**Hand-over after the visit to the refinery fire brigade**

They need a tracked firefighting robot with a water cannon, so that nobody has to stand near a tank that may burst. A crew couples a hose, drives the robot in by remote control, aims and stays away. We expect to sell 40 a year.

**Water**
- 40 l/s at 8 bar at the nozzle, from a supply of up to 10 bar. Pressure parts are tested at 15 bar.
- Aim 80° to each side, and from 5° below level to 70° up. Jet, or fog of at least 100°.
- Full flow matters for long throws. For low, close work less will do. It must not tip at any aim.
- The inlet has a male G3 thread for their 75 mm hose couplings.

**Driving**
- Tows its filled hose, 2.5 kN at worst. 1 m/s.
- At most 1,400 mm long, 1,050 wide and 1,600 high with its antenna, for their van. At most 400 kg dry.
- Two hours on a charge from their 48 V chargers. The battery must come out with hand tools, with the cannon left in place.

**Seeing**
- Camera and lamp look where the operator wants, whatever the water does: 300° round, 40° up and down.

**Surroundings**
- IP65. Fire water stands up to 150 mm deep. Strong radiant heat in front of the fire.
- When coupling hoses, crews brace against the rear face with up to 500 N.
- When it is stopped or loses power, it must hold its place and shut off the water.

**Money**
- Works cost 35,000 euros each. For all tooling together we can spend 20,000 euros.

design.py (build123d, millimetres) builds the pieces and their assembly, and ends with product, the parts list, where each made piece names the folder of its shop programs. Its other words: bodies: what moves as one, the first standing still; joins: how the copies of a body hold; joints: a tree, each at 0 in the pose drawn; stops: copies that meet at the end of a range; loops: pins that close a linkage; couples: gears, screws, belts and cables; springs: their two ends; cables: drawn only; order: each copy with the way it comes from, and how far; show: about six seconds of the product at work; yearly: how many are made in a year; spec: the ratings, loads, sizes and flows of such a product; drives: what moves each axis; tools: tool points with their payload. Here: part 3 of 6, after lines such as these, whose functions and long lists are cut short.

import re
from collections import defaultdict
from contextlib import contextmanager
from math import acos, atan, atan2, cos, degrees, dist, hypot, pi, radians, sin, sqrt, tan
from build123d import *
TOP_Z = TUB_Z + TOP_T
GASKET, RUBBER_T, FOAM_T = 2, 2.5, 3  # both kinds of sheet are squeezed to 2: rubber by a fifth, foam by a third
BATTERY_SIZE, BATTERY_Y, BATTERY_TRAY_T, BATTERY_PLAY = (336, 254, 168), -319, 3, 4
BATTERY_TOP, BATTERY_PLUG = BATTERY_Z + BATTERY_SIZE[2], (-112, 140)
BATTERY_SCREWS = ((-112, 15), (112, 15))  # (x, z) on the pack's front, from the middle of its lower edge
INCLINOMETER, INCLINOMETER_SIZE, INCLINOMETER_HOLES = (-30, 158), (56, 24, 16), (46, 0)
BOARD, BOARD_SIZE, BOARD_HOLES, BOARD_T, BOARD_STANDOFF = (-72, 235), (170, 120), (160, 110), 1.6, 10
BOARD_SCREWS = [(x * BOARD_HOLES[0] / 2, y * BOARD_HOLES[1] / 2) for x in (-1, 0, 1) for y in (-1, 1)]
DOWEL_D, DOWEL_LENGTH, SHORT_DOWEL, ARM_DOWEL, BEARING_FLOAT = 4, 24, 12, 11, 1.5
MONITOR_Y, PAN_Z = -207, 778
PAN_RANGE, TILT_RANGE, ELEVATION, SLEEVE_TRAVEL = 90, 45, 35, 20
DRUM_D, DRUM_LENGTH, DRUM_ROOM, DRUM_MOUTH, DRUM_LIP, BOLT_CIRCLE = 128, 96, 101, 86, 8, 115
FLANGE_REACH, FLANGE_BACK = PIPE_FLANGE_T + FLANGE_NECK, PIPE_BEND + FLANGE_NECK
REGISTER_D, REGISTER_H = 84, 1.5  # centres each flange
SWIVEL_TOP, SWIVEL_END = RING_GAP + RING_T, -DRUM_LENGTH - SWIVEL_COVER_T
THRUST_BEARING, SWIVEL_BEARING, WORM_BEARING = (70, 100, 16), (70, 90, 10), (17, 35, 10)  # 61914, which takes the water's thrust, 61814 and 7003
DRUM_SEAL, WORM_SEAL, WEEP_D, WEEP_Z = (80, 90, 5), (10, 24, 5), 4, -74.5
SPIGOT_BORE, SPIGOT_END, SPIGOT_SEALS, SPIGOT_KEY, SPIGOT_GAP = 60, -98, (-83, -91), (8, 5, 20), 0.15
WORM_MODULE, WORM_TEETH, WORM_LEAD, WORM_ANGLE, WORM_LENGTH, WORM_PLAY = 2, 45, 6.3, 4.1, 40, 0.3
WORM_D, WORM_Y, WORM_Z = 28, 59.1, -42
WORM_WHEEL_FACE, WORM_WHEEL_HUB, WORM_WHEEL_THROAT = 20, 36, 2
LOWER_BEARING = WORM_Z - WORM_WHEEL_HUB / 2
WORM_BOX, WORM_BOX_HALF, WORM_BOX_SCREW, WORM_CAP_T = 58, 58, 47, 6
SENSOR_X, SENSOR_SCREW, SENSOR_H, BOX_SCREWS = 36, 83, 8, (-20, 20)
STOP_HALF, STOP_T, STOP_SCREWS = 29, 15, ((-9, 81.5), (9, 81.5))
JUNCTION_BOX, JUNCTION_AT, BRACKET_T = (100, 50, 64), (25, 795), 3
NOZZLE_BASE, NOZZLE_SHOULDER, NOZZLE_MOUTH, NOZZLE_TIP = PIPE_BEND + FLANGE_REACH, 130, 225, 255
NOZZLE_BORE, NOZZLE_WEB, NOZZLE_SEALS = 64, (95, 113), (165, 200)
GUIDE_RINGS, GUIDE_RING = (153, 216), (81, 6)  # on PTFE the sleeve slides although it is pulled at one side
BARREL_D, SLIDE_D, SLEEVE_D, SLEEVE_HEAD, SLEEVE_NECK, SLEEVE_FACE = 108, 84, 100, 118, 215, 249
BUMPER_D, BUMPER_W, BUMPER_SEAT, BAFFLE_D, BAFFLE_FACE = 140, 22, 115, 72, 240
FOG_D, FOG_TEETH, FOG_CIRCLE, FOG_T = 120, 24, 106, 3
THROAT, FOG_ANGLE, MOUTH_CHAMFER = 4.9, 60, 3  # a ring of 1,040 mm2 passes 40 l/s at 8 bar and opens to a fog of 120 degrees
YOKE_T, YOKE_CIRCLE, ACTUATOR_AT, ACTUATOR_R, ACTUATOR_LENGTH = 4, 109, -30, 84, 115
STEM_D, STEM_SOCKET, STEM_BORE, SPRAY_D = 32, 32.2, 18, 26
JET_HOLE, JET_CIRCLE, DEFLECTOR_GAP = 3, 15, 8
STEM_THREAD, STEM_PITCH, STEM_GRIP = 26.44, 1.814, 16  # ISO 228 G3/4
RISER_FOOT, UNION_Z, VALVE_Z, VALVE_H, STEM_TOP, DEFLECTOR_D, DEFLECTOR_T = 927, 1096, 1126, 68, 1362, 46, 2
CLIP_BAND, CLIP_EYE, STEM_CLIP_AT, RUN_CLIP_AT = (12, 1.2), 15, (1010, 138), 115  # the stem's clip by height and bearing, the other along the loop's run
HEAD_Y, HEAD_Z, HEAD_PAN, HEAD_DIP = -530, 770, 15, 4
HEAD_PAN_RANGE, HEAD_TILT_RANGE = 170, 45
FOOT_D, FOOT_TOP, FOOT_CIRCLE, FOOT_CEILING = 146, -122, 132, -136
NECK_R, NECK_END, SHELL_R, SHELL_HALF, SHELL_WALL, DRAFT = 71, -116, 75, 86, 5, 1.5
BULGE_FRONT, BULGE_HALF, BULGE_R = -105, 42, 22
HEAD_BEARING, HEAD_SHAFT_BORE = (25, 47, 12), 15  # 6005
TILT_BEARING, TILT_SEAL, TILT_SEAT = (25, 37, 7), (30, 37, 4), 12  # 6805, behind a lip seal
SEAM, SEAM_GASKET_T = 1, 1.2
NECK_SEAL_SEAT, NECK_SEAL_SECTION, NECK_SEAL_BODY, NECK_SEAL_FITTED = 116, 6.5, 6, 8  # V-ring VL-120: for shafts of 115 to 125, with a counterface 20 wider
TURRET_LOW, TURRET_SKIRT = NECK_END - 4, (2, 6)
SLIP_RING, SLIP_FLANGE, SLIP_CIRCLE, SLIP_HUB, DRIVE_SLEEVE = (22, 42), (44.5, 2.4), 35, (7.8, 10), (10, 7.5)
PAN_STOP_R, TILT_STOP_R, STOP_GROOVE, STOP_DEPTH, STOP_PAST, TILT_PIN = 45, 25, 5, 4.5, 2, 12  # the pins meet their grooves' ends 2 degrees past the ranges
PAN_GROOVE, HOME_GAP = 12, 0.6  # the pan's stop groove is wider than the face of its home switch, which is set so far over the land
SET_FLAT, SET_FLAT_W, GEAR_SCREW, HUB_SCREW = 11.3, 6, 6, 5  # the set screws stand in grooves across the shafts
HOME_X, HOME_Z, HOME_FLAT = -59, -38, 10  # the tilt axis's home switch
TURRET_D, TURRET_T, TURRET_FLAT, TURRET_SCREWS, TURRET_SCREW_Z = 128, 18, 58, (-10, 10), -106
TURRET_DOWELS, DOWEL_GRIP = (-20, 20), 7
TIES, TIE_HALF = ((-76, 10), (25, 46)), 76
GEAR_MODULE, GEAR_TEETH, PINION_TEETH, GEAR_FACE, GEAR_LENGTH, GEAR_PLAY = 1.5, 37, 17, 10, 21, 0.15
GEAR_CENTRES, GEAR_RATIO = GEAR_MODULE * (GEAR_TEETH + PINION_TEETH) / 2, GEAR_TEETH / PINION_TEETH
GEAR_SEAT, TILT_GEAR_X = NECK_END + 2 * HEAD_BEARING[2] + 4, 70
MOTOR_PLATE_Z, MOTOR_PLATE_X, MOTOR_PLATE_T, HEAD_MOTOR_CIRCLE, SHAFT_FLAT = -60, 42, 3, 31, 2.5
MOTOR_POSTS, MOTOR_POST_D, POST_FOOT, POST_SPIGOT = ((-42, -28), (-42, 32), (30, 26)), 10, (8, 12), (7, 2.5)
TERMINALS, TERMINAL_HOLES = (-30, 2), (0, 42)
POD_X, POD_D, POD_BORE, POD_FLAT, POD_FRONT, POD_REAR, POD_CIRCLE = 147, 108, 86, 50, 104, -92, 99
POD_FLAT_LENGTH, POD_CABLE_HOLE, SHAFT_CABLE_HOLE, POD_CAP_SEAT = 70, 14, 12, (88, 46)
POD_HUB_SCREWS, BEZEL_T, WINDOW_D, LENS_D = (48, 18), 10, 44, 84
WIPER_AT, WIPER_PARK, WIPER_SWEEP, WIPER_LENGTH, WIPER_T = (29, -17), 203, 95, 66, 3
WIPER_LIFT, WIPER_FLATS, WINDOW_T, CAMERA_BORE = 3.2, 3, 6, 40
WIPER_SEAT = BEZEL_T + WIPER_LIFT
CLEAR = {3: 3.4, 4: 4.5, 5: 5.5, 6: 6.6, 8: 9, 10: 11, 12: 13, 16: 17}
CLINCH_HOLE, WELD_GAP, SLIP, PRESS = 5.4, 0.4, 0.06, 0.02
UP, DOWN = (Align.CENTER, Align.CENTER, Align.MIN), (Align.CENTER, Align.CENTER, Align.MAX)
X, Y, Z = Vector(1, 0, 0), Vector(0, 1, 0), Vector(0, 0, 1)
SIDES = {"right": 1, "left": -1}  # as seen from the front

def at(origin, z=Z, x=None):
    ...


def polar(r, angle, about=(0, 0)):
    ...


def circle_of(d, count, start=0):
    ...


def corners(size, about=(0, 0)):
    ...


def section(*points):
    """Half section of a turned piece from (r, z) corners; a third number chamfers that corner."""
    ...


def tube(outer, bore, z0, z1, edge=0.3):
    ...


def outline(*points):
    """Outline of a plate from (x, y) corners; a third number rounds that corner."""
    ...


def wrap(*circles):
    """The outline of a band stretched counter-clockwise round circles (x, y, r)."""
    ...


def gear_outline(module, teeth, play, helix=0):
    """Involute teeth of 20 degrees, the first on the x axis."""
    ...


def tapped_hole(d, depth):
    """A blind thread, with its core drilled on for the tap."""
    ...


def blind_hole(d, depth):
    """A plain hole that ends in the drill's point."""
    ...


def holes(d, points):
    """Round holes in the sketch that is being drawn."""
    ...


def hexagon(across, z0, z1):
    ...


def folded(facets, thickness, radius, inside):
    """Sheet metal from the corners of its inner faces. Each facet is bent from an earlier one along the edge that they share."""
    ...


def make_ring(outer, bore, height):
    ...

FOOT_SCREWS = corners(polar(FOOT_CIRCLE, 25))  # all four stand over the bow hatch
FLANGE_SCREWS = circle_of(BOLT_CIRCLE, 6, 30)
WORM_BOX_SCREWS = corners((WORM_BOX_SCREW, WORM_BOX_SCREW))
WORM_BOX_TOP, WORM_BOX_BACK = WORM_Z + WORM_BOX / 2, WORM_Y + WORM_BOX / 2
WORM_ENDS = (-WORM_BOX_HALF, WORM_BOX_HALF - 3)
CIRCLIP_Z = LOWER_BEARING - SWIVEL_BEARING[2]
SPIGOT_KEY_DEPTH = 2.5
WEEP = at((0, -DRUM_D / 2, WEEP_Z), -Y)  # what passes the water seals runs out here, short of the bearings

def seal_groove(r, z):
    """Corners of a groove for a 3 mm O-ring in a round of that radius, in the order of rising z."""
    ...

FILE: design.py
def make_swivel_cover():  # a groove round its pilot leads to the drum's weep hole
    seat, pilot, gland = (SWIVEL_BEARING[1] - PRESS / 2) / 2, (DRUM_ROOM - SLIP) / 2, (SWIVEL_BEARING[0] + SLIP) / 2
    room, low, high, end = 43.5, WEEP_Z - 2.5, WEEP_Z + 2.5, SWIVEL_END - REGISTER_H
    with BuildPart() as cover:
        revolve(section((SPIGOT_BORE / 2, end, 0.5), (REGISTER_D / 2, end, 0.3), (REGISTER_D / 2, SWIVEL_END), (DRUM_D / 2, SWIVEL_END, 0.5), (DRUM_D / 2, -DRUM_LENGTH, 0.5), (pilot, -DRUM_LENGTH),
                        (pilot, low), (pilot - 1.5, low), (pilot - 1.5, high), (pilot, high), (pilot, LOWER_BEARING, 0.8), (seat, LOWER_BEARING, 0.5), (seat, CIRCLIP_Z),
                        (room, CIRCLIP_Z), (room, low), (gland, low, 1.5), (gland, SPIGOT_END - 1), (SPIGOT_BORE / 2, SPIGOT_END - 1)))
        with Locations(*FLANGE_SCREWS):
            Hole(CLEAR[6] / 2)
        with Locations(WEEP):
            Hole(WEEP_D / 2, 23)
    return cover.part


def make_circlip():  # DIN 471
    with BuildPart() as clip:
        with BuildSketch():
            with Locations((-1.5, 0)):
                Circle(38.6)
            with Locations((36, 0)):
                RectangleRounded(9.6, 22, 3)
            holes(67, [(0, 0)])
            holes(3, [(37.3, way * 7) for way in (-1, 1)])
            Rectangle(50, 6, align=(Align.MIN, Align.CENTER), mode=Mode.SUBTRACT)
        extrude(amount=2.5)
    return clip.part


def make_lip_seal(size):  # its lip points along z and is stretched over the shaft
    bore, outer, width = size
    with BuildPart() as seal:
        revolve(section((outer / 2, 0), (outer / 2, width, 0.3), (outer / 2 - 1.5, width), (outer / 2 - 1.5, 1.2), (bore / 2 + 1.6, 1.2), (bore / 2 + 1.6, width - 0.5), (bore / 2 - 0.15, width - 1.5), (bore / 2 + 0.6, 0)))
    return seal.part


def make_grease_nipple():  # DIN 71412 A
    with BuildPart() as nipple:
        revolve(section((0, -5), (3, -5, 0.5), (3, 0), (2.3, 0), (2.3, 5), (3.25, 7), (2, 10), (0, 10)))
        add(hexagon(7, 0, 3))
    return nipple.part


def make_stop_block():  # the ring's limit screws meet it 3 degrees past the switches, so the hand knobs stop too
    with BuildPart() as block:
        with BuildSketch():
            add(outline((-STOP_HALF, 0), (STOP_HALF, 0), (STOP_HALF, WORM_BOX_BACK - 0.5, 2), (-STOP_HALF, WORM_BOX_BACK - 0.5, 2)))
            holes(DRUM_D + 1, [(0, 0)])
            holes(CLEAR[5], STOP_SCREWS)
        extrude(amount=STOP_T)
    return block.part


WORM_KEYWAY_TOP = SWIVEL_BEARING[0] / 2 + SPIGOT_KEY[1] - SPIGOT_KEY_DEPTH + 0.3


def make_worm_wheel():  # its teeth are throated round the worm
    teeth = gear_outline(WORM_MODULE, WORM_TEETH, WORM_PLAY / 2, WORM_ANGLE)
    twist = degrees(WORM_WHEEL_FACE / 2 * tan(radians(WORM_ANGLE)) / (WORM_Y - WORM_D / 2))
    with BuildPart() as wheel:
        rim = scale(teeth.face(), 1 + WORM_WHEEL_THROAT / (WORM_Y - WORM_D / 2), about=(0, 0, 0), mode=Mode.PRIVATE)
        loft([Pos(0, 0, way * WORM_WHEEL_FACE / 2) * Rot(0, 0, way * twist) * (rim if way else teeth).face() for way in (-1, 0, 1)])
        revolve(tube(78, 60, -WORM_WHEEL_HUB / 2, WORM_WHEEL_HUB / 2, 0.5))
        Hole(SWIVEL_BEARING[0] / 2 + SLIP)
        Box(WORM_KEYWAY_TOP, SPIGOT_KEY[0] + PRESS, WORM_WHEEL_HUB, align=(Align.MIN, Align.CENTER, Align.CENTER), mode=Mode.SUBTRACT)
    return wheel.part


WORM_ROOT, WORM_TIP = WORM_D / 2 - 1.25 * WORM_MODULE, WORM_D / 2 + WORM_MODULE
WORM_GAP = WORM_LEAD / 2 + WORM_PLAY - 2.5 * WORM_MODULE * tan(radians(20))
WORM_SEATS, KNOB_END, TANG = (WORM_ENDS[0] + WORM_BEARING[2], WORM_ENDS[1] - WORM_BEARING[2]), -WORM_BOX_HALF - 25, (6, 9)


def make_worm_blank():
    seat, half = (WORM_BEARING[0] + PRESS / 2) / 2, WORM_LENGTH / 2
    with BuildPart() as blank:
        revolve(section((0, KNOB_END), (4.98, KNOB_END, 0.6), (4.98, WORM_ENDS[0]), (seat, WORM_ENDS[0], 0.5), (seat, WORM_SEATS[0]), (11, WORM_SEATS[0]), (11, -half), (WORM_TIP, -half, 2), (WORM_TIP, half, 2), (11, half),
                        (11, WORM_SEATS[1]), (seat, WORM_SEATS[1]), (seat, WORM_ENDS[1], 0.5), (0, WORM_ENDS[1])))
    return blank.part


def make_worm():  # right-handed, one start, so it holds by itself
    wide = WORM_GAP / 2 + (WORM_TIP + 0.5 - WORM_ROOT) * tan(radians(20))
    groove = section((WORM_ROOT, -WORM_GAP / 2), (WORM_TIP + 0.5, -wide), (WORM_TIP + 0.5, wide), (WORM_ROOT, WORM_GAP / 2))
    turn = Solid.sweep(groove.face(), Edge.make_helix(WORM_LEAD, WORM_LEAD, WORM_D / 2), is_frenet=True)
    with BuildPart() as worm:
        add(make_worm_blank())
        for k in range(-4, 4):
            add(turn.moved(Pos(0, 0, k * WORM_LEAD)), mode=Mode.SUBTRACT, clean=False)
        with Locations((0, 0, WORM_ENDS[1])):
            Box(20, TANG[0] + 2 * PRESS, TANG[1], align=DOWN, mode=Mode.SUBTRACT)
    return worm.part


def make_worm_cap():
    with BuildPart() as cap:
        with BuildSketch():
            RectangleRounded(WORM_BOX, WORM_BOX, 5)
            holes(WORM_SEAL[1], [(0, 0)])
            holes(CLEAR[4], WORM_BOX_SCREWS)
        extrude(amount=WORM_CAP_T)
    return cap.part


def make_hand_knob():
    with BuildPart() as knob:
        revolve(section((5, 0), (10, 0), (10, 12), (22, 14), (22, 25, 3), (0, 25), (0, 18), (5, 18)))
        with PolarLocations(25, 7):
            Hole(6)
        with Locations(at((10, 0, 6), X)):
            Hole(5 / 2, 7)
    return knob.part


def make_monitor_motor():
    with BuildPart() as motor:
        with BuildSketch():
            RectangleRounded(WORM_BOX, WORM_BOX, 5)
            holes(CLEAR[4], WORM_BOX_SCREWS)
        extrude(amount=WORM_CAP_T)
        revolve(section((14, -3), (WORM_BEARING[1] / 2 - SLIP / 2, -3), (WORM_BEARING[1] / 2 - SLIP / 2, 0), (28, 0), (28, 52), (30.5, 54), (30.5, 160, 4), (0, 160), (0, 30), (6.05, 30), (6.05, 0), (14, 0)))
        Hole(6.05, 30)
        with Locations(at((27, 0, 30), X)):
            Cylinder(8, 14, align=UP)
    return motor.part


def make_monitor_motor_shaft():  # its tang drives the worm's slot
    with BuildPart() as shaft:
        revolve(section((0, -2.8), (6, -2.8), (6, 29.9), (0, 29.9)))
        with Locations((0, 0, -2.8)):
            Box(10, TANG[0], TANG[1], align=DOWN)
    return shaft.part


def make_limit_sensor():
    with BuildPart() as sensor:
        with Locations((0, -10, 0)):
            Box(12, 29, SENSOR_H, align=UP)
        Hole(CLEAR[3] / 2)
    return sensor.part


JUNCTION_SCREWS = corners((70, 0), (JUNCTION_AT[0], JUNCTION_AT[1] - PAN_Z))
JUNCTION_MIDDLE = Pos(0, 0, -JUNCTION_BOX[1] / 2)
JUNCTION_GLANDS = {name: JUNCTION_MIDDLE * at((x + way.X * JUNCTION_BOX[0] / 2, y + way.Y * JUNCTION_BOX[2] / 2, 0), way) for name, x, y, way in (
    ("tilt", -15, 0, Y), ("nozzle", 10, 0, Y), ("valve", 35, 0, Y), ("trunk", 0, -8, X), ("pan", 0, -8, -X), ("right limit", 30, 0, -Y), ("left limit", 0, 0, -Y))}
JUNCTION_THREADS = dict.fromkeys(JUNCTION_GLANDS, 16) | {"trunk": 20}


def make_box_bracket():
    x, z, low = JUNCTION_AT[0], JUNCTION_AT[1] - PAN_Z, WORM_Z + 10
    with BuildPart() as bracket:
        with BuildSketch():
            add(outline((-30, low, 4), (30, low, 4), (x + 46, z - 14, 4), (x + 46, z + 12, 4), (-30, z + 12, 4)))
            holes(CLEAR[5], [*JUNCTION_SCREWS, *[(p, WORM_Z + 20) for p in BOX_SCREWS]])
        extrude(amount=BRACKET_T)
    return bracket.part


def make_junction_box():
    w, deep, h = JUNCTION_BOX
    with BuildPart() as box:
        with BuildSketch():
            RectangleRounded(w, h, 6)
        extrude(amount=-deep)
        with Locations(JUNCTION_MIDDLE):
            Box(w - 12, h - 12, deep - 20, mode=Mode.SUBTRACT)
        with GridLocations(70, 0, 2, 1):
            Hole(5 / 2, 8)
        for name, d in JUNCTION_THREADS.items():
            with Locations(JUNCTION_GLANDS[name]):
                Hole(d / 2, 7)
    return box.part


def nozzle_windows():
    with BuildSketch() as sketch:
        Circle(NOZZLE_BORE / 2 - 0.5)
        Circle(10, mode=Mode.SUBTRACT)
        with PolarLocations(NOZZLE_BORE / 4, 3):
            Rectangle(NOZZLE_BORE / 2 + 2, 5, mode=Mode.SUBTRACT)
        fillet(sketch.vertices(), 4.5)
    return sketch.sketch

def make_nozzle_body():
    r, bore, flange, base = SLIDE_D / 2 - 0.15, NOZZLE_BORE / 2, NOZZLE_BASE + 14, NOZZLE_BASE - REGISTER_H
    guides = [[(r, z), (GUIDE_RING[0] / 2, z), (GUIDE_RING[0] / 2, z + GUIDE_RING[1]), (r, z + GUIDE_RING[1])] for z in GUIDE_RINGS]
    with BuildPart() as body:
        revolve(section((0, NOZZLE_WEB[0]), (bore, NOZZLE_WEB[0]), (bore, base, 0.3), (REGISTER_D / 2, base, 0.3), (REGISTER_D / 2, NOZZLE_BASE), (DRUM_D / 2, NOZZLE_BASE, 0.5), (DRUM_D / 2, flange + 4, 1), (BARREL_D / 2, flange + 4),
                        (BARREL_D / 2, NOZZLE_SHOULDER, 2), (r, NOZZLE_SHOULDER), *guides[0], *seal_groove(r, NOZZLE_SEALS[0]), *seal_groove(r, NOZZLE_SEALS[1]), *guides[1],
                        (r, NOZZLE_MOUTH, 1.5), (bore, NOZZLE_MOUTH, MOUTH_CHAMFER), (bore, NOZZLE_WEB[1]), (0, NOZZLE_WEB[1])))
        with BuildSketch(Plane.XY.offset(NOZZLE_WEB[0])):  # the web's three ribs straighten the stream
            add(nozzle_windows())
            Circle(10 / 2)
        extrude(amount=NOZZLE_WEB[1] - NOZZLE_WEB[0], mode=Mode.SUBTRACT)
        with Locations(*[at((*p, NOZZLE_BASE), -Z) for p in FLANGE_SCREWS]):
            tapped_hole(6, 13.5)
    return body.part


def make_guide_ring():  # a strip, cut open
    with BuildPart() as ring:
        add(make_ring(SLIDE_D - PRESS, GUIDE_RING[0], GUIDE_RING[1] - 0.1))
        Box(SLIDE_D, 2, GUIDE_RING[1], align=(Align.MIN, Align.CENTER, Align.MIN), mode=Mode.SUBTRACT)
    return ring.part


def make_baffle():
    stem, angle = 9.5, radians(FOG_ANGLE)
    cone = lambda r: (r, NOZZLE_MOUTH + THROAT / sin(angle) + (r - NOZZLE_BORE / 2 - MOUTH_CHAMFER) / tan(angle))
    with BuildPart() as baffle:
        revolve(section((CLEAR[10] / 2, NOZZLE_WEB[1]), (stem, NOZZLE_WEB[1], 0.5), cone(stem), cone(BAFFLE_D / 2), (BAFFLE_D / 2, BAFFLE_FACE, 1), (28, BAFFLE_FACE), (24, BAFFLE_FACE - 3), (CLEAR[10] / 2, BAFFLE_FACE - 3)))
    return baffle.part


SLEEVE_START, BUMPER_START = NOZZLE_SHOULDER + SLEEVE_TRAVEL, NOZZLE_TIP - BUMPER_W
YOKE_SCREWS, FOG_SCREWS = circle_of(YOKE_CIRCLE, 3), circle_of(FOG_CIRCLE, 3, 60)


def make_nozzle_sleeve():
    with BuildPart() as sleeve:
        revolve(section((SLIDE_D / 2, SLEEVE_START, 1.5), (SLEEVE_D / 2, SLEEVE_START, 1), (SLEEVE_D / 2, SLEEVE_NECK), (SLEEVE_HEAD / 2, SLEEVE_NECK, 0.5),
                        (SLEEVE_HEAD / 2, BUMPER_START), (BUMPER_SEAT / 2, BUMPER_START), (BUMPER_SEAT / 2, SLEEVE_FACE, 0.5), (SLIDE_D / 2, SLEEVE_FACE, 3)))
        with Locations(*[at((*p, SLEEVE_NECK), -Z) for p in YOKE_SCREWS], *[at((*p, SLEEVE_FACE)) for p in FOG_SCREWS]):
            tapped_hole(4, 9)
    return sleeve.part


def make_fog_ring():
    with BuildPart() as ring:
        with BuildSketch():
            Circle(FOG_D / 2)
            Polygon(*[polar(r, 360 / FOG_TEETH * (k + share)) for k in range(FOG_TEETH) for r, share in ((47, 0.1), (47, 0.5), (42, 0.75), (42, 1))], align=None, mode=Mode.SUBTRACT)
            holes(CLEAR[4], FOG_SCREWS)
        extrude(amount=FOG_T)
    return ring.part


def make_nozzle_bumper():  # held between the sleeve's shoulder and the fog ring
    bore, recess, ledge = (BUMPER_SEAT + 0.2) / 2, FOG_D / 2 + 0.5, SLEEVE_FACE - BUMPER_START
    with BuildPart() as bumper:
        revolve(section((bore, 0), (BUMPER_D / 2, 0), (BUMPER_D / 2, BUMPER_W), (recess, BUMPER_W, 1), (recess, ledge), (bore, ledge, 0.3)))
        fillet([e for e in bumper.edges().filter_by(GeomType.CIRCLE) if e.radius > BUMPER_D / 2 - 0.1], 7)
    return bumper.part


def make_sleeve_yoke():
    with BuildPart() as yoke:
        with BuildSketch():
            add(wrap((0, 0, SLEEVE_HEAD / 2 + 2), (ACTUATOR_R, 0, 10)))
            holes(SLEEVE_D + WELD_GAP, [(0, 0)])
            holes(CLEAR[4], YOKE_SCREWS)
            holes(CLEAR[6], [(ACTUATOR_R, 0)])
        extrude(amount=YOKE_T)
    return yoke.part


ACTUATOR_SCREWS = corners((0, 36), (ACTUATOR_R + 10, 0))
ROD_END = SLEEVE_NECK - YOKE_T - FLANGE_BACK


def make_nozzle_bracket():
    turned = lambda p: polar(hypot(*p), degrees(atan2(p[1], p[0])) + ACTUATOR_AT)
    bolts, feet = [polar(BOLT_CIRCLE / 2, angle) for angle in (30, -30)], [turned(p) for p in ACTUATOR_SCREWS]
    with BuildPart() as bracket:
        with BuildSketch():
            add(wrap(*[(*p, 8) for p in bolts], *[(*p, 9) for p in feet]))
            holes(CLEAR[6], bolts)
            holes(CLEAR[5], feet)
        extrude(amount=-YOKE_T)
    return bracket.part


def make_nozzle_actuator():
    with BuildPart() as case:
        with BuildSketch():
            with Locations((ACTUATOR_R + 6, 0)):
                RectangleRounded(50, 60, 8)
        extrude(amount=ACTUATOR_LENGTH)
        chamfer(case.edges().group_by(Axis.Z)[-1], 4)
        with Locations((ACTUATOR_R + 31, 0, 52)):
            Box(6, 44, 76, align=(Align.MIN, Align.CENTER, Align.CENTER))
        with Locations(at((ACTUATOR_R + 37, 0, 52), X, Y)):  # the lid's ribs and screws
            with GridLocations(0, 12, 1, 4):
                Box(32, 4, 1.5, align=UP)
            with GridLocations(34, 66, 2, 2):
                Cylinder(2.8, 1.6, align=UP)
        with Locations((ACTUATOR_R, 0, ACTUATOR_LENGTH)):
            Hole(6.05, 20)
        with Locations((ACTUATOR_R, 0, ACTUATOR_LENGTH - 20)):
            Cylinder(9.05, SLEEVE_TRAVEL + 8, align=DOWN, mode=Mode.SUBTRACT)
        with Locations(*ACTUATOR_SCREWS):
            Hole(5 / 2, 10)
        with Locations(at((ACTUATOR_R + 6, -30, 25), -Y)):
            Cylinder(7, 12, align=UP)
    return case.part


def make_actuator_rod():
    with BuildPart() as rod:
        revolve(section((0, ACTUATOR_LENGTH - 28), (9, ACTUATOR_LENGTH - 28), (9, ACTUATOR_LENGTH - 20), (6, ACTUATOR_LENGTH - 20), (6, ROD_END), (3, ROD_END), (3, ROD_END - 12), (0, ROD_END - 12)))
    return rod.part


def stem_thread(z, length, way):
    """Corners of a G3/4 spigot with its relief, from the shoulder at z to its tip."""
    return [(11.7, z), (11.7, z + 4 * way), (STEM_THREAD / 2, z + 4 * way), (STEM_THREAD / 2, z + length * way, 1.3), (STEM_BORE / 2, z + length * way)]


def make_stem_riser():
    shoulder = UNION_Z - RISER_FOOT
    with BuildPart() as riser:
        revolve(section((STEM_BORE / 2, -STEM_D), (STEM_D / 2, -STEM_D), (STEM_D / 2, shoulder), *stem_thread(shoulder, VALVE_Z + STEM_GRIP - UNION_Z, 1)))
        split(bisect_by=Plane((0, 0, 0), z_dir=(-1, 0, 1)))
    return riser.part


def make_stem_union():
    with BuildPart() as union:
        add(hexagon(44, 0, 16))
        Cylinder(18, VALVE_Z - UNION_Z, align=UP)
        Hole(STEM_THREAD / 2)
    return union.part


def make_sprinkler_valve():
    with BuildPart() as valve:
        add([hexagon(36, 0, 16), hexagon(36, VALVE_H - 16, VALVE_H)])
        with Locations((0, 0, VALVE_H / 2)):
            Cylinder(22, VALVE_H - 32)
        with Locations(at((0, 0, VALVE_H / 2), X, Z)):
            Cylinder(15, 40, align=UP)
            with Locations((0, 0, 36)):
                Cylinder(21, 46, align=UP)
            with Locations((-32, 0, 60)):
                Box(26, 26, 26)
        Hole(STEM_BORE / 2)
        with Locations((0, 0, 0), (0, 0, VALVE_H)):
            Hole(STEM_THREAD / 2, STEM_GRIP + 1)
    return valve.part


SPRAY_LENGTH = STEM_TOP - VALVE_Z - VALVE_H


def make_spray_tube():  # four jets strike the deflector, which throws them over the robot
    crown = SPRAY_LENGTH - DEFLECTOR_GAP
    with BuildPart() as spray:
        revolve(section((0, SPRAY_LENGTH + 10), (4, SPRAY_LENGTH + 10, 0.8), (4, SPRAY_LENGTH + 2), (3.1, SPRAY_LENGTH + 2), (3.1, SPRAY_LENGTH), (5.5, SPRAY_LENGTH), (5.5, crown), (SPRAY_D / 2, crown, 1),
                        (SPRAY_D / 2, 15), (STEM_D / 2, 12), (STEM_D / 2, 0, 0.5), *stem_thread(0, STEM_GRIP, -1), (STEM_BORE / 2, crown - 12), (0, crown - 6.6)))
        with Locations(*[(*p, crown) for p in circle_of(JET_CIRCLE, 4)]):
            Hole(JET_HOLE / 2, 13)
    return spray.part


def clip_eye(pipe):
    return pipe / 2 + CLIP_BAND[1] + CLIP_EYE / 2 + 1


def make_cable_clip(pipe):
    """A band round a pipe along z, with a lined eye that grips the cables along y."""
    width, band = CLIP_BAND
    with BuildPart() as clip:
        Cylinder(pipe / 2 + band, width)
        with Locations(at((clip_eye(pipe), 0, 0), Y)):
            Cylinder(CLIP_EYE / 2 + 2, width)
            Hole(CLIP_EYE / 2)
        with Locations((-pipe / 2, 0, 0)):
            Box(8, 14, width - 2, align=(Align.MAX, Align.CENTER, Align.CENTER))
        Hole(pipe / 2)
    return clip.part


def make_deflector():
    return make_ring(DEFLECTOR_D, 8.2, DEFLECTOR_T)


# ======== Camera head: two cast shells on a turret, with a camera pod and a lamp pod ========

FOOT_BOTTOM, FOOT_SHOULDER = TOP_Z + GASKET - HEAD_Z, TURRET_LOW - NECK_SEAL_FITTED
SLIP_SCREWS = circle_of(SLIP_CIRCLE, 3, 30)
POD_HUB_X = POD_X - POD_FLAT
POD_SCREWS, CAP_SCREWS = circle_of(POD_CIRCLE, 8, 22.5), circle_of(POD_CIRCLE, 4, 45)
HEAD_MOTOR_SCREWS = circle_of(HEAD_MOTOR_CIRCLE, 4, 45)
CAMERA_SCREWS = circle_of(64, 3, 30)
SHELL_HOLE, SPOT_D, SPOT_FACE = 33, 11, NECK_R - 4
POD_LOCK = at((POD_BORE / 2 + 9.9, 0, POD_FRONT - 25), X)


def stop_groove(r, middle, reach, width=STOP_GROOVE):
    """In it a dowel swings a little more than reach each way from the middle."""
    half = reach + STOP_PAST - degrees((width - DOWEL_D) / 2 / r)
    with BuildSketch() as sketch:
        with BuildLine():
            for side in (-1, 1):
                CenterArc((0, 0), r + side * width / 2, middle - half, 2 * half)
                CenterArc(polar(r, middle + side * half), width / 2, middle + side * half, side * 180)
        make_face()
    return sketch.sketch


def make_head_foot():  # the home switch sees the land between the ends of its stop groove
    r, post, top, step = FOOT_D / 2, (HEAD_BEARING[0] + PRESS / 2) / 2, GEAR_SEAT + GEAR_LENGTH + 1, NECK_SEAL_SEAT / 2
    with BuildPart() as foot:
        revolve(section((r - 14, FOOT_BOTTOM, 1), (r, FOOT_BOTTOM, 0.5), (r, FOOT_SHOULDER, 1), (step, FOOT_SHOULDER), (step, FOOT_TOP, 0.5), (15.5, FOOT_TOP), (15.5, TURRET_LOW), (post, TURRET_LOW), (post, top, 0.8),
                        (7, top, 0.8), (7, FOOT_CEILING), (r - 14, FOOT_CEILING)))
        with Locations(*[at((*p, FOOT_CEILING), -Z) for p in SLIP_SCREWS]):
            tapped_hole(4, 9)
        with Locations(*[at((*p, FOOT_BOTTOM), -Z) for p in FOOT_SCREWS]):
            tapped_hole(6, 15)
        with BuildSketch(Plane.XY.offset(FOOT_TOP)):
            add(stop_groove(PAN_STOP_R, 90, HEAD_PAN_RANGE, PAN_GROOVE))
        extrude(amount=-STOP_DEPTH, mode=Mode.SUBTRACT)
        with Locations((0, -SET_FLAT, GEAR_SEAT + GEAR_SCREW)):
            Box(HEAD_BEARING[0], 2, SET_FLAT_W, align=(Align.CENTER, Align.MAX, Align.CENTER), mode=Mode.SUBTRACT)
    return foot.part


def make_foot_gasket():
    with BuildPart() as gasket:
        add(make_ring(FOOT_D + 2, FOOT_D - 30, RUBBER_T))
        with Locations(*FOOT_SCREWS):
            Hole(CLEAR[6] / 2)
    return gasket.part


def make_neck_seal():  # stretched over the foot's step; its lip, 10.5 high when free, is pressed on the turret's underside
    r, rim, top = NECK_SEAL_SEAT / 2 - 1.2, NECK_SEAL_SEAT / 2 + NECK_SEAL_SECTION, NECK_SEAL_FITTED + 0.3
    with BuildPart() as seal:
        revolve(section((r, 0), (rim, 0), (rim, 3.4), (rim - 4, 5), (rim + 1, top - 0.8), (rim + 0.5, top), (r, NECK_SEAL_BODY)))
    return seal.part


def make_slip_ring():  # its fixed part hangs in the foot
    with BuildPart() as ring:
        Cylinder(SLIP_RING[0] / 2, SLIP_RING[1], align=DOWN)
        Cylinder(SLIP_FLANGE[0] / 2, SLIP_FLANGE[1], align=DOWN)
        Hole(SLIP_HUB[0] / 2 + 0.05, SLIP_RING[1] / 2)
        with Locations(*SLIP_SCREWS):
            Hole(CLEAR[4] / 2)
    return ring.part


def make_slip_ring_rotor():
    with BuildPart() as rotor:
        revolve(section((0, 0.1 - SLIP_RING[1] / 2), (SLIP_HUB[0] / 2, 0.1 - SLIP_RING[1] / 2), (SLIP_HUB[0] / 2, SLIP_HUB[1], 0.5), (0, SLIP_HUB[1])))
    return rotor.part


def make_drive_sleeve():  # it turns the slip ring's rotor with the motor plate, so the leads inside it never twist
    return make_ring(*DRIVE_SLEEVE, MOTOR_PLATE_Z - FOOT_CEILING)


def make_home_sensor():
    with BuildPart() as sensor:
        revolve(section((0, 0), (4, 0, 0.5), (4, 30, 0.5), (0, 30)))
    return sensor.part


def make_head_turret():
    """The shells stand on its flange and are dowelled to its flats. Underneath, the neck seal runs inside a drip skirt."""
    seat, width, top = (HEAD_BEARING[1] - PRESS / 2) / 2, HEAD_BEARING[2], NECK_END + TURRET_T
    skirt, edge = NECK_R - TURRET_SKIRT[0], TURRET_LOW - TURRET_SKIRT[1]
    with BuildPart() as turret:
        revolve(section((seat, TURRET_LOW, 0.5), (skirt, TURRET_LOW), (skirt, edge, 0.3), (NECK_R, edge, 0.3), (NECK_R, NECK_END, 0.3), (TURRET_D / 2, NECK_END), (TURRET_D / 2, top, 0.5), (29, top), (29, GEAR_SEAT, 0.5),
                        (seat, GEAR_SEAT, 0.5), (seat, GEAR_SEAT - width), (21, GEAR_SEAT - width), (21, TURRET_LOW + width), (seat, TURRET_LOW + width)))
        with Locations((0, 0, NECK_END)), PolarLocations(TURRET_FLAT, 2):
            Box(NECK_R, TURRET_D, TURRET_T, align=(Align.MIN, Align.CENTER, Align.MIN), mode=Mode.SUBTRACT)
        with Locations(*[at((way * TURRET_FLAT, y, TURRET_SCREW_Z), way * X) for way in (-1, 1) for y in TURRET_SCREWS]):
            tapped_hole(5, 12)
        with Locations(*[at((way * TURRET_FLAT, y, TURRET_SCREW_Z), way * X) for way in (-1, 1) for y in TURRET_DOWELS]):
            blind_hole(DOWEL_D - PRESS, DOWEL_GRIP + 1)
        with Locations(*MOTOR_POSTS):
            Hole((POST_FOOT[0] - PRESS) / 2)
        with Locations((0, PAN_STOP_R)):
            Hole((DOWEL_D - PRESS) / 2)
        with Locations((0, -PAN_STOP_R)):
            Hole(8 / 2)
    return turret.part


def shell_profile(inset):
    with BuildSketch() as profile:
        Circle(SHELL_R - inset)
        with Locations((BULGE_FRONT / 2, 0)):
            RectangleRounded(-BULGE_FRONT - 2 * inset, 2 * (BULGE_HALF - inset), BULGE_R - inset)
        fillet([v for v in profile.vertices() if abs(abs(v.Y) - BULGE_HALF + inset) < 0.01 and abs(hypot(v.X, v.Y) - SHELL_R + inset) < 0.01], 8 + inset)
    return profile.sketch


def shell_body(inset, height):
    """The half shell's barrel, motor bulge and neck, drawn along x and so much smaller all round."""
    with BuildPart() as body:
        extrude(Plane.YZ * shell_profile(inset), height, taper=DRAFT)
        fillet(body.edges().group_by(Axis.X)[-1], 11 - inset)
        Cylinder(NECK_R - inset, -NECK_END + 10, align=DOWN)
        split(bisect_by=Plane.YZ)
        if not inset:
            on_neck = lambda p: abs(hypot(p.X, p.Y) - NECK_R) < 0.01
            fillet([e for e in body.edges() if e.geom_type not in (GeomType.LINE, GeomType.CIRCLE) and on_neck(e @ 0.1) and on_neck(e @ 0.9)], 3)
    return body.part


def shell_room(stock=0):
    """The shell's core, less the boss of the bearing and the pads of the ties and the turret."""
    with BuildPart() as room:
        add(shell_body(SHELL_WALL, SHELL_HALF - SHELL_WALL))
        with BuildSketch(Plane.YZ.offset(SHELL_HALF - TILT_SEAT - 3)):
            Circle(29)
        extrude(amount=20, taper=-3, mode=Mode.SUBTRACT)
        fillet([e for e in room.edges().group_by(Axis.X)[-1].filter_by(GeomType.CIRCLE) if e.is_closed], 3)
        with BuildSketch(Plane.YZ.offset(TIE_HALF - stock)):
            with Locations(*TIES):
                Circle(7)
        extrude(amount=10, taper=-3, mode=Mode.SUBTRACT)
        with BuildSketch(Plane.YZ.offset(TURRET_FLAT - stock)):
            with Locations((0, TURRET_SCREW_Z)):
                SlotOverall(2 * TURRET_DOWELS[1] + 13, 13)
        extrude(amount=12, taper=-3, mode=Mode.SUBTRACT)
    return room.part


def shell_outside(stock=0):
    """With stock, the neck ends as it is cast: longer, and with draft."""
    with BuildPart() as shell:
        add(shell_body(0, SHELL_HALF + 1.5))
        split(bisect_by=Plane((0, 0, NECK_END - stock), z_dir=(-tan(radians(DRAFT)) if stock else 0, 0, 1)))
    return shell.part


def make_right_head_shell():
    with BuildPart() as shell:
        add(shell_outside())
        add(shell_room(), mode=Mode.SUBTRACT)
        split(bisect_by=Plane.YZ.offset(SHELL_HALF), keep=Keep.BOTTOM)
        split(bisect_by=Plane.YZ.offset(SEAM / 2))
        with Locations(at((SHELL_HALF, 0, 0), X)):
            Hole((TILT_BEARING[1] - PRESS / 2) / 2, TILT_SEAT)
            Hole(SHELL_HOLE / 2, 20)
        with Locations(at((SHELL_HALF, 0, -TILT_STOP_R), X)):
            Hole((DOWEL_D - PRESS) / 2, TILT_PIN - STOP_DEPTH)
        with Locations(*[at((SHELL_HALF, *p), X) for p in TIES]):
            Hole(CLEAR[5] / 2, 12)
        with Locations(*[at((SPOT_FACE, y, TURRET_SCREW_Z), X) for y in TURRET_SCREWS]):
            Hole(CLEAR[5] / 2, 12)
            Cylinder(SPOT_D / 2, 10, align=UP, mode=Mode.SUBTRACT)
        with Locations(*[at((TURRET_FLAT, y, TURRET_SCREW_Z), -X) for y in TURRET_DOWELS]):
            blind_hole(DOWEL_D + PRESS, SHORT_DOWEL - DOWEL_GRIP + 1)
    return shell.part


def make_left_head_shell():
    with BuildPart() as shell:
        add(make_right_head_shell())
        mirror(about=Plane.YZ, mode=Mode.REPLACE)
    return shell.part


def make_seam_gasket():
    with BuildPart() as gasket:
        with BuildSketch():
            for inset, mode in ((0, Mode.ADD), (SHELL_WALL, Mode.SUBTRACT)):
                add(shell_profile(inset), mode=mode)
                Rectangle(2 * (NECK_R - inset), -NECK_END, align=(Align.CENTER, Align.MAX), mode=mode)
        extrude(amount=SEAM_GASKET_T / 2, both=True)
    return gasket.part


def make_shell_tie():
    with BuildPart() as tie:
        revolve(section((0, -TIE_HALF), (6, -TIE_HALF, 0.5), (6, TIE_HALF, 0.5), (0, TIE_HALF)))
        with Locations(at((0, 0, TIE_HALF)), at((0, 0, -TIE_HALF), -Z)):
            tapped_hole(5, 12)
    return tie.part


def make_head_gear():
    bore, teeth = (HEAD_BEARING[0] + 2 * PRESS) / 2, GEAR_LENGTH - GEAR_FACE
    with BuildPart() as gear:
        with BuildSketch(Plane.XY.offset(teeth)):
            add(gear_outline(GEAR_MODULE, GEAR_TEETH, GEAR_PLAY))
        extrude(amount=GEAR_FACE)
        revolve(section((0, 0), (15.5, 0), (15.5, 1), (20.5, 1), (20.5, teeth), (0, teeth)))
        Hole(bore)
        with Locations(at((-20.5, 0, GEAR_SCREW), -X)):
            Hole(5 / 2, 10)
    return gear.part


def make_head_pinion():
    with BuildPart() as pinion:
        extrude(gear_outline(GEAR_MODULE, PINION_TEETH, GEAR_PLAY), GEAR_FACE + 1)
        Cylinder(9, GEAR_FACE + 9, align=UP)
        Hole(3)
        with Locations(at((9, 0, GEAR_FACE + 5), X)):
            Hole(4 / 2, 8)
    return pinion.part


def make_motor_plate():  # carries the pan motor upright, and the tilt motor and its home switch on two flanges
    z, x, t = MOTOR_PLATE_Z, MOTOR_PLATE_X, MOTOR_PLATE_T
    front, back = -GEAR_CENTRES - 1, -GEAR_CENTRES + 20
    tab = [(HOME_X + t, way * 8, z) for way in (1, -1)]
    base = [(x, front, z), (x, back, z), (38, back, z), (38, 48, z), (16, 61, z), (-16, 61, z), (-50, 38, z), (-50, 8, z), *tab, (-50, -8, z), (-50, -36, z), (-28, -50, z), (28, -50, z), (28, front, z)]
    with BuildPart() as plate:
        add(folded([base, [(x, front, z), (x, back, z), (x, back, 20), (x, front - 19, 20), (x, front - 19, -22), (x, front, -42)], [*tab, *[(*p[:2], HOME_Z + 8) for p in tab[::-1]]]], t, t, (0, 0, 0)))
        with Locations(at((HOME_X, 0, HOME_Z), -X)):
            Hole(3 / 2, t)
        with Locations((0, GEAR_CENTRES, z), at((x, -GEAR_CENTRES, 0), X, Y)):
            Hole(6.1, t)
            with Locations(*HEAD_MOTOR_SCREWS):
                Hole(CLEAR[3] / 2, t)
        with Locations((0, 0, z)):
            Hole(DRIVE_SLEEVE[0] / 2 - 0.15, t)
            with Locations(*MOTOR_POSTS):
                Hole(POST_SPIGOT[0] / 2, t)
            with Locations(*corners(TERMINAL_HOLES, TERMINALS)):
                Hole(3 / 2, t)
    return plate.part


def make_terminal_block():
    with BuildPart() as block:
        with BuildSketch():
            SlotCenterToCenter(TERMINAL_HOLES[1], 9, rotation=90)
            holes(CLEAR[3], corners(TERMINAL_HOLES))
        extrude(amount=4)
        Box(14, 32, 14, align=UP)
    return block.part


def make_motor_post():  # pressed into the turret; its spigot locates the motor plate, and so both pinions
    r, foot, spigot, top = MOTOR_POST_D / 2, POST_FOOT[0] / 2, POST_SPIGOT[0] / 2 - PRESS, MOTOR_PLATE_Z - MOTOR_PLATE_T - NECK_END - TURRET_T
    with BuildPart() as post:
        revolve(section((0, -POST_FOOT[1]), (foot, -POST_FOOT[1], 0.5), (foot, 0), (r, 0), (r, top), (spigot, top), (spigot, top + POST_SPIGOT[1], 0.3), (0, top + POST_SPIGOT[1])))
        with Locations((0, 0, top + POST_SPIGOT[1])):
            tapped_hole(5, 10)
    return post.part


def make_head_motor():
    with BuildPart() as motor:
        revolve(section((3.03, 3), (6, 3), (6, 0), (18.5, 0), (18.5, -28), (17, -28), (17, -72, 1), (0, -72), (0, -15), (3.03, -15)))
        with Locations(*HEAD_MOTOR_SCREWS):
            Hole(3 / 2, 6)
    return motor.part


def make_head_motor_shaft():  # with a flat for the pinion's set screw
    with BuildPart() as shaft:
        revolve(section((0, -14.9), (2.99, -14.9), (2.99, 25, 0.4), (0, 25)))
        with Locations((SHAFT_FLAT, 0, 6)):
            Box(2, 6, 20, align=(Align.MIN, Align.CENTER, Align.MIN), mode=Mode.SUBTRACT)
    return shaft.part


# Side, place along the shaft, height and width of each groove: for both hubs, the gear and the home switch
TILT_FLATS = [*[(-X, s * (POD_HUB_X - HUB_SCREW), SET_FLAT, SET_FLAT_W) for s in SIDES.values()], (Y, TILT_GEAR_X - GEAR_SCREW, SET_FLAT, SET_FLAT_W), (X, HOME_X - SENSOR_H / 2, HOME_FLAT, 12)]


def make_tilt_shaft():  # hollow for the pods' cables
    with BuildPart() as shaft:
        revolve(tube(HEAD_BEARING[0], HEAD_SHAFT_BORE, -POD_HUB_X, POD_HUB_X, 0.8))
        with Locations(at((12.5, 0, 0), X)):
            Hole(SHAFT_CABLE_HOLE / 2, 10)
        for side, z, height, width in TILT_FLATS:
            with Locations(at(side * height + Z * z, side, Z)):
                Box(width, HEAD_BEARING[0], 5, align=UP, mode=Mode.SUBTRACT)
    return shaft.part


def make_grommet():
    r = SHAFT_CABLE_HOLE / 2
    with BuildPart() as grommet:
        revolve(section((r - 1.2, -5, 0.3), (r + 0.15, -5, 0.3), (r + 0.15, 0), (r + 2, 0), (r + 2, 1.5, 0.5), (r - 1.2, 1.5, 0.5)))
    return grommet.part


def make_pod_hub():  # its sleeve runs in the shell's lip seal and bears on the bearing
    bore, length, sleeve = (HEAD_BEARING[0] + 2 * PRESS) / 2, POD_HUB_X - SHELL_HALF, TILT_SEAL[0] / 2
    end = length + TILT_SEAT - TILT_BEARING[2]
    with BuildPart() as hub:
        revolve(section((bore, 0, 0.3), (33, 0, 0.5), (33, length - 1, 0.5), (sleeve, length - 1), (sleeve, end, 0.8), (bore, end, 0.3)))
        with Locations(*[(*p, length - 1) for p in corners(POD_HUB_SCREWS)]):
            CounterBoreHole(CLEAR[4] / 2, 4, 4.5)
        with Locations(at((0, 33, HUB_SCREW), Y)):
            Hole(5 / 2, 23)
        with BuildSketch(Plane.XY.offset(length - 1)):
            add(stop_groove(TILT_STOP_R, -90, HEAD_TILT_RANGE))
        extrude(amount=-STOP_DEPTH, mode=Mode.SUBTRACT)
    return hub.part


def make_pod_tube():
    seat, step_z = POD_CAP_SEAT[0] / 2, POD_REAR + POD_CAP_SEAT[1]
    with BuildPart() as pod:
        revolve(section((POD_BORE / 2, step_z), (seat, step_z), (seat, POD_REAR, 0.5), (POD_D / 2, POD_REAR, 0.5), (POD_D / 2, POD_FRONT, 0.5), (45, POD_FRONT), (45, POD_FRONT - 4), (POD_BORE / 2, POD_FRONT - 4)))
        with Locations((POD_FLAT, 0, 0)):
            Box(10, POD_D, POD_FLAT_LENGTH, align=(Align.MIN, Align.CENTER, Align.CENTER), mode=Mode.SUBTRACT)
        with Locations(at((POD_FLAT, 0, 0), X, Z)):
            Hole(POD_CABLE_HOLE / 2, 10)
            with Locations(*corners(POD_HUB_SCREWS)):
                Hole(4 / 2, 10)
        with Locations(POD_LOCK):
            Hole(4 / 2, 14)
        with Locations(*[at((*p, POD_FRONT)) for p in POD_SCREWS], *[at((*p, POD_REAR), -Z) for p in CAP_SCREWS]):
            tapped_hole(4, 9)
    return pod.part


def make_pod_cap():
    pilot = (POD_CAP_SEAT[0] - SLIP) / 2
    with BuildPart() as cap:
        revolve(section((0, 3), (38, 3), (38, -4), (pilot, -4, 0.5), (pilot, 0), (POD_D / 2, 0, 0.5), (POD_D / 2, 5, 1), (44, 5), (34, 12), (0, 12)))
        with Locations(*CAP_SCREWS):
            Hole(CLEAR[4] / 2)
    return cap.part


def make_camera_bezel():  # the window lies flush with its face, so the wiper runs over both
    seat = WINDOW_D / 2 + 0.1
    with BuildPart() as bezel:
        revolve(section((seat, BEZEL_T, 0.3), (seat, BEZEL_T - WINDOW_T), (CAMERA_BORE / 2, BEZEL_T - WINDOW_T), (CAMERA_BORE / 2, -3, 0.5), (44.95, -3, 0.5), (44.95, 0), (POD_D / 2 + 1, 0, 0.5), (POD_D / 2 + 1, BEZEL_T, 1)))
        with Locations(*POD_SCREWS):
            Hole(CLEAR[4] / 2)
        with Locations(*[at((*p, -3), -Z) for p in CAMERA_SCREWS]):
            tapped_hole(3, 7)
        with Locations(WIPER_AT):
            Hole(8 / 2)
    return bezel.part


def make_camera_window():
    with BuildPart() as glass:
        Cylinder(WINDOW_D / 2, WINDOW_T, align=UP)
    return glass.part


def make_camera():
    with BuildPart() as camera:
        with BuildSketch():
            Circle(24)
            for p in CAMERA_SCREWS:
                add(wrap((0, 0, 12), (*p, 5)))
            holes(CLEAR[3], CAMERA_SCREWS)
        extrude(amount=-3)
        Cylinder(24, 105, align=DOWN)
        Cylinder(19, 4, align=UP)
    return camera.part


def make_wiper_motor():
    with BuildPart() as motor:
        revolve(section((2.03, BEZEL_T), (4, BEZEL_T), (4, -3), (7, -3), (7, -50), (0, -50), (0, -10), (2.03, -10)))
    return motor.part


def make_wiper_shaft():  # two flats drive the arm, and a lock nut holds it on their shoulders
    neck, top = WIPER_SEAT + WIPER_T - 0.6, WIPER_SEAT + WIPER_T + 5
    with BuildPart() as shaft:
        revolve(section((0, -9.9), (2, -9.9), (2, neck), (1.5, neck), (1.5, top, 0.3), (0, top)))
        with Locations(*[(0, way * (WIPER_FLATS + 1) / 2, WIPER_SEAT) for way in (-1, 1)]):
            Box(4, 1, neck - WIPER_SEAT, align=UP, mode=Mode.SUBTRACT)
    return shaft.part


def make_wiper_arm():
    with BuildPart() as arm:
        with BuildSketch():
            add(wrap((0, 0, 5.5), (WIPER_LENGTH, 0, 2.5)))
            add(Circle(2.1, mode=Mode.PRIVATE) & Rectangle(5, WIPER_FLATS + 0.15, mode=Mode.PRIVATE), mode=Mode.SUBTRACT)
        extrude(amount=WIPER_T)
    return arm.part


def make_wiper_blade():  # its thin lip is bent 0.3 by the glass
    with BuildPart() as blade:
        with BuildSketch(Plane.YZ.offset(11)):
            Polygon((-1.5, 0), (-1.5, -1.2), (-0.3, -WIPER_LIFT - 0.3), (0.3, -WIPER_LIFT - 0.3), (1.5, -1.2), (1.5, 0), align=None)
        extrude(amount=45)
    return blade.part


def make_lamp_bezel():
    cup, rim = (POD_D + 0.1) / 2, POD_D / 2 + 6
    with BuildPart() as bezel:
        revolve(section((LENS_D / 2, BEZEL_T + 2, 2), (LENS_D / 2, 6), (46.1, 6), (46.1, 0), (cup, 0), (cup, -16, 0.5), (rim, -16, 1), (rim, BEZEL_T + 2, 3)))
        with Locations(*[at((*polar(rim, angle), -9), polar(1, angle)) for angle in (90, 210, 330)]):
            Hole(4 / 2, 8)
    return bezel.part


def make_lamp_glass():
    with BuildPart() as glass:
        Cylinder(46, 6, align=UP)
    return glass.part


def make_spot_lamp():
    with BuildPart() as lamp:
        revolve(section((0, 0), (44.9, 0), (44.9, -4), (42.9, -4), (42.9, -40), (25, -60), (0, -60)))
        with PolarLocations(21.5, 3, 90):
            Cone(5, 18, 22, align=DOWN, mode=Mode.SUBTRACT)
    return lamp.part


# ======== Electrics ========

def make_battery():
    """Its handle and its plug are in front, behind the hatch; a grip is sunk in each side."""
    width, length, height = BATTERY_SIZE
    with BuildPart() as pack:
        Box(*BATTERY_SIZE, align=UP)
        chamfer(pack.edges().filter_by(Axis.Z) + pack.edges().group_by(Axis.Z)[0], 3)
        with Locations(*[(way * width / 2, 0, height - 40) for way in (-1, 1)]):
            Box(40, 110, 30, mode=Mode.SUBTRACT)
        with BuildSketch(Plane.XY.offset(height / 2 + 10)):
            add(outline((-62, -length / 2), (-62, -length / 2 - 44, 16), (62, -length / 2 - 44, 16), (62, -length / 2)))
            add(outline((-50, -length / 2), (-50, -length / 2 - 32, 6), (50, -length / 2 - 32, 6), (50, -length / 2)), mode=Mode.SUBTRACT)
        extrude(amount=16)
        with Locations((BATTERY_PLUG[0], -length / 2 - 13, BATTERY_PLUG[1])):
            Box(56, 26, 70, align=DOWN)
        with Locations(*[at((x, -length / 2, z), -Y) for x, z in BATTERY_SCREWS]):
            Hole(5 / 2, 10)
    return pack.part


def make_module(size, pattern):
    """A sealed case with cooling ribs, on a foot plate that is screwed down at its ends."""
    along_x = pattern[0] > pattern[1]
    case = (pattern[0] - 14, size[1]) if along_x else (size[0], pattern[1] - 14)
    with BuildPart() as module:
        with BuildSketch():
            RectangleRounded(*size[:2], 3)
            holes(CLEAR[4], corners(pattern))
        extrude(amount=3)
        Box(*case, size[2], align=UP)
        with Locations((0, 0, size[2])):
            with GridLocations(12, 0, int(case[0] // 12) - 1, 1):
                Box(5, case[1] - 24, 4, align=DOWN, mode=Mode.SUBTRACT)
    return module.part


def make_switchgear(pattern, d, height):
    """A fuse holder, diode or contactor with two studs on top."""
    with BuildPart() as unit:
        with BuildSketch():
            SlotCenterToCenter(pattern[1], 16, rotation=90)
            holes(CLEAR[4], corners(pattern))
        extrude(amount=3)
        with BuildSketch():
            RectangleRounded(d, pattern[1] - 14, d / 3)
        extrude(amount=height)
        with GridLocations(0, 30, 1, 2):
            Cylinder(4, height + 12, align=UP)
    return unit.part


def make_inclinometer():
    length, width, height = INCLINOMETER_SIZE
    with BuildPart() as sensor:
        with BuildSketch():
            RectangleRounded(length, width, 4)
            holes(CLEAR[4], corners(INCLINOMETER_HOLES))
        extrude(amount=3)
        Box(INCLINOMETER_HOLES[0] - 12, width, height, align=UP)
    return sensor.part


def make_control_board():
    with BuildPart() as board:
        with BuildSketch():
            Rectangle(*BOARD_SIZE)
            holes(3.2, BOARD_SCREWS)
        extrude(amount=BOARD_T)
    return board.part


def make_board_pillar():
    with BuildPart() as pillar:
        add(hexagon(5.5, 0, BOARD_STANDOFF))
        Cylinder(3 / 2, 5, align=DOWN)
        with Locations((0, 0, BOARD_STANDOFF)):
            Hole(3 / 2, 7)
    return pillar.part


# ======== Putting it together: each copy's place, body, joins and step ========

PLACES, BODIES = defaultdict(list), defaultdict(list, hull=[])
JOINS, JOINTS, COUPLES, LOOPS, SPRINGS, STOPS, DRIVES, CABLES = ([] for _ in range(8))
STEPS = [[]]


def numbers(vector):
    return [round(v, 4) for v in Vector(vector)]


def point(place, local=(0, 0, 0)):
    return numbers((place * Pos(local)).position)


def direction(place, local=Z):
    return numbers((place * Pos(local)).position - place.position)


def copy(piece, place, body="hull"):
    PLACES[piece].append(place)
    BODIES[body].append(f"{piece}-{len(PLACES[piece])}")
    return BODIES[body][-1]


def step(names, *moves, **how):
    """The moves lead from the copies' place outward."""
    if len(moves) > 1:
        how["path"] = [numbers(move) for move in moves]
    elif moves:
        how |= {"from": numbers(Vector(moves[0]).normalized()), "travel": round(Vector(moves[0]).length, 1)}
    STEPS[-1].append({"put": names, **how})


def put(piece, place, body="hull", *moves, **how):
    """One copy in a step of its own; its moves are in its own coordinates."""
    name = copy(piece, place, body)
    step([name], *[direction(place, move) for move in moves], **how)
    return name

def fasten(piece, places, body="hull", *onward):
    """Like screws or nuts that go in from the same side; onward is their further way out."""
    names = [copy(piece, place, body) for place in places]
    length = re.search(r"x(\d+)$", piece)
    step(names, direction(places[0], Z * (int(length[1]) + 1 if length else 8 if piece == "Nut M6" else 20)), *onward)
    return names


def fasten_each(piece, places, body, *onward):
    """Screws or nuts round a pipe or a motor go in one by one."""
    for place in places:
        fasten(piece, [place], body, *onward)


def on(place, points, z=0, way=1):
    return [place * at((*p, z), way * Z) for p in points]


def join(kind, first, *others):
    JOINS.extend([first, other, kind] for other in others)


def clinch(sheet, place, points):
    """Nuts pressed into the inside of a thin panel."""
    join("press", sheet, *fasten("Clinch nut", on(place, points, 0, -1)))


@contextmanager
def group(name, *moves):
    """Built aside, then brought in as one."""
    STEPS.append([])
    yield
    steps = STEPS.pop()
    STEPS[-1].append({"group": name, "steps": steps})
    step([f"@{name}"], *moves)


def joint(name, carrier, place, kind="hinge", **more):
    """The body of that name turns about, or slides along, the place's z axis."""
    JOINTS.append({"name": name, "type": kind, "on": carrier, "moves": name, "at": point(place), "axis": direction(place), **more})


def bearing(size, place, outer_body, inner_body, travel):
    rings = [copy(f"Bearing {size} outer ring", place, outer_body), copy(f"Bearing {size} inner ring", place, inner_body)]
    step(rings, direction(place, Z * travel))
    return rings


def side_view(x, p=(0, 0)):
    return at((x, *p), X, Y)


def plate_at(s, x, thickness):
    """For a plate that is drawn in side view and starts x from the middle on side s."""
    return side_view(x if s > 0 else -x - thickness)


def outward(s, x, p, across=Y):
    return at((s * x, *p), s * X, across)
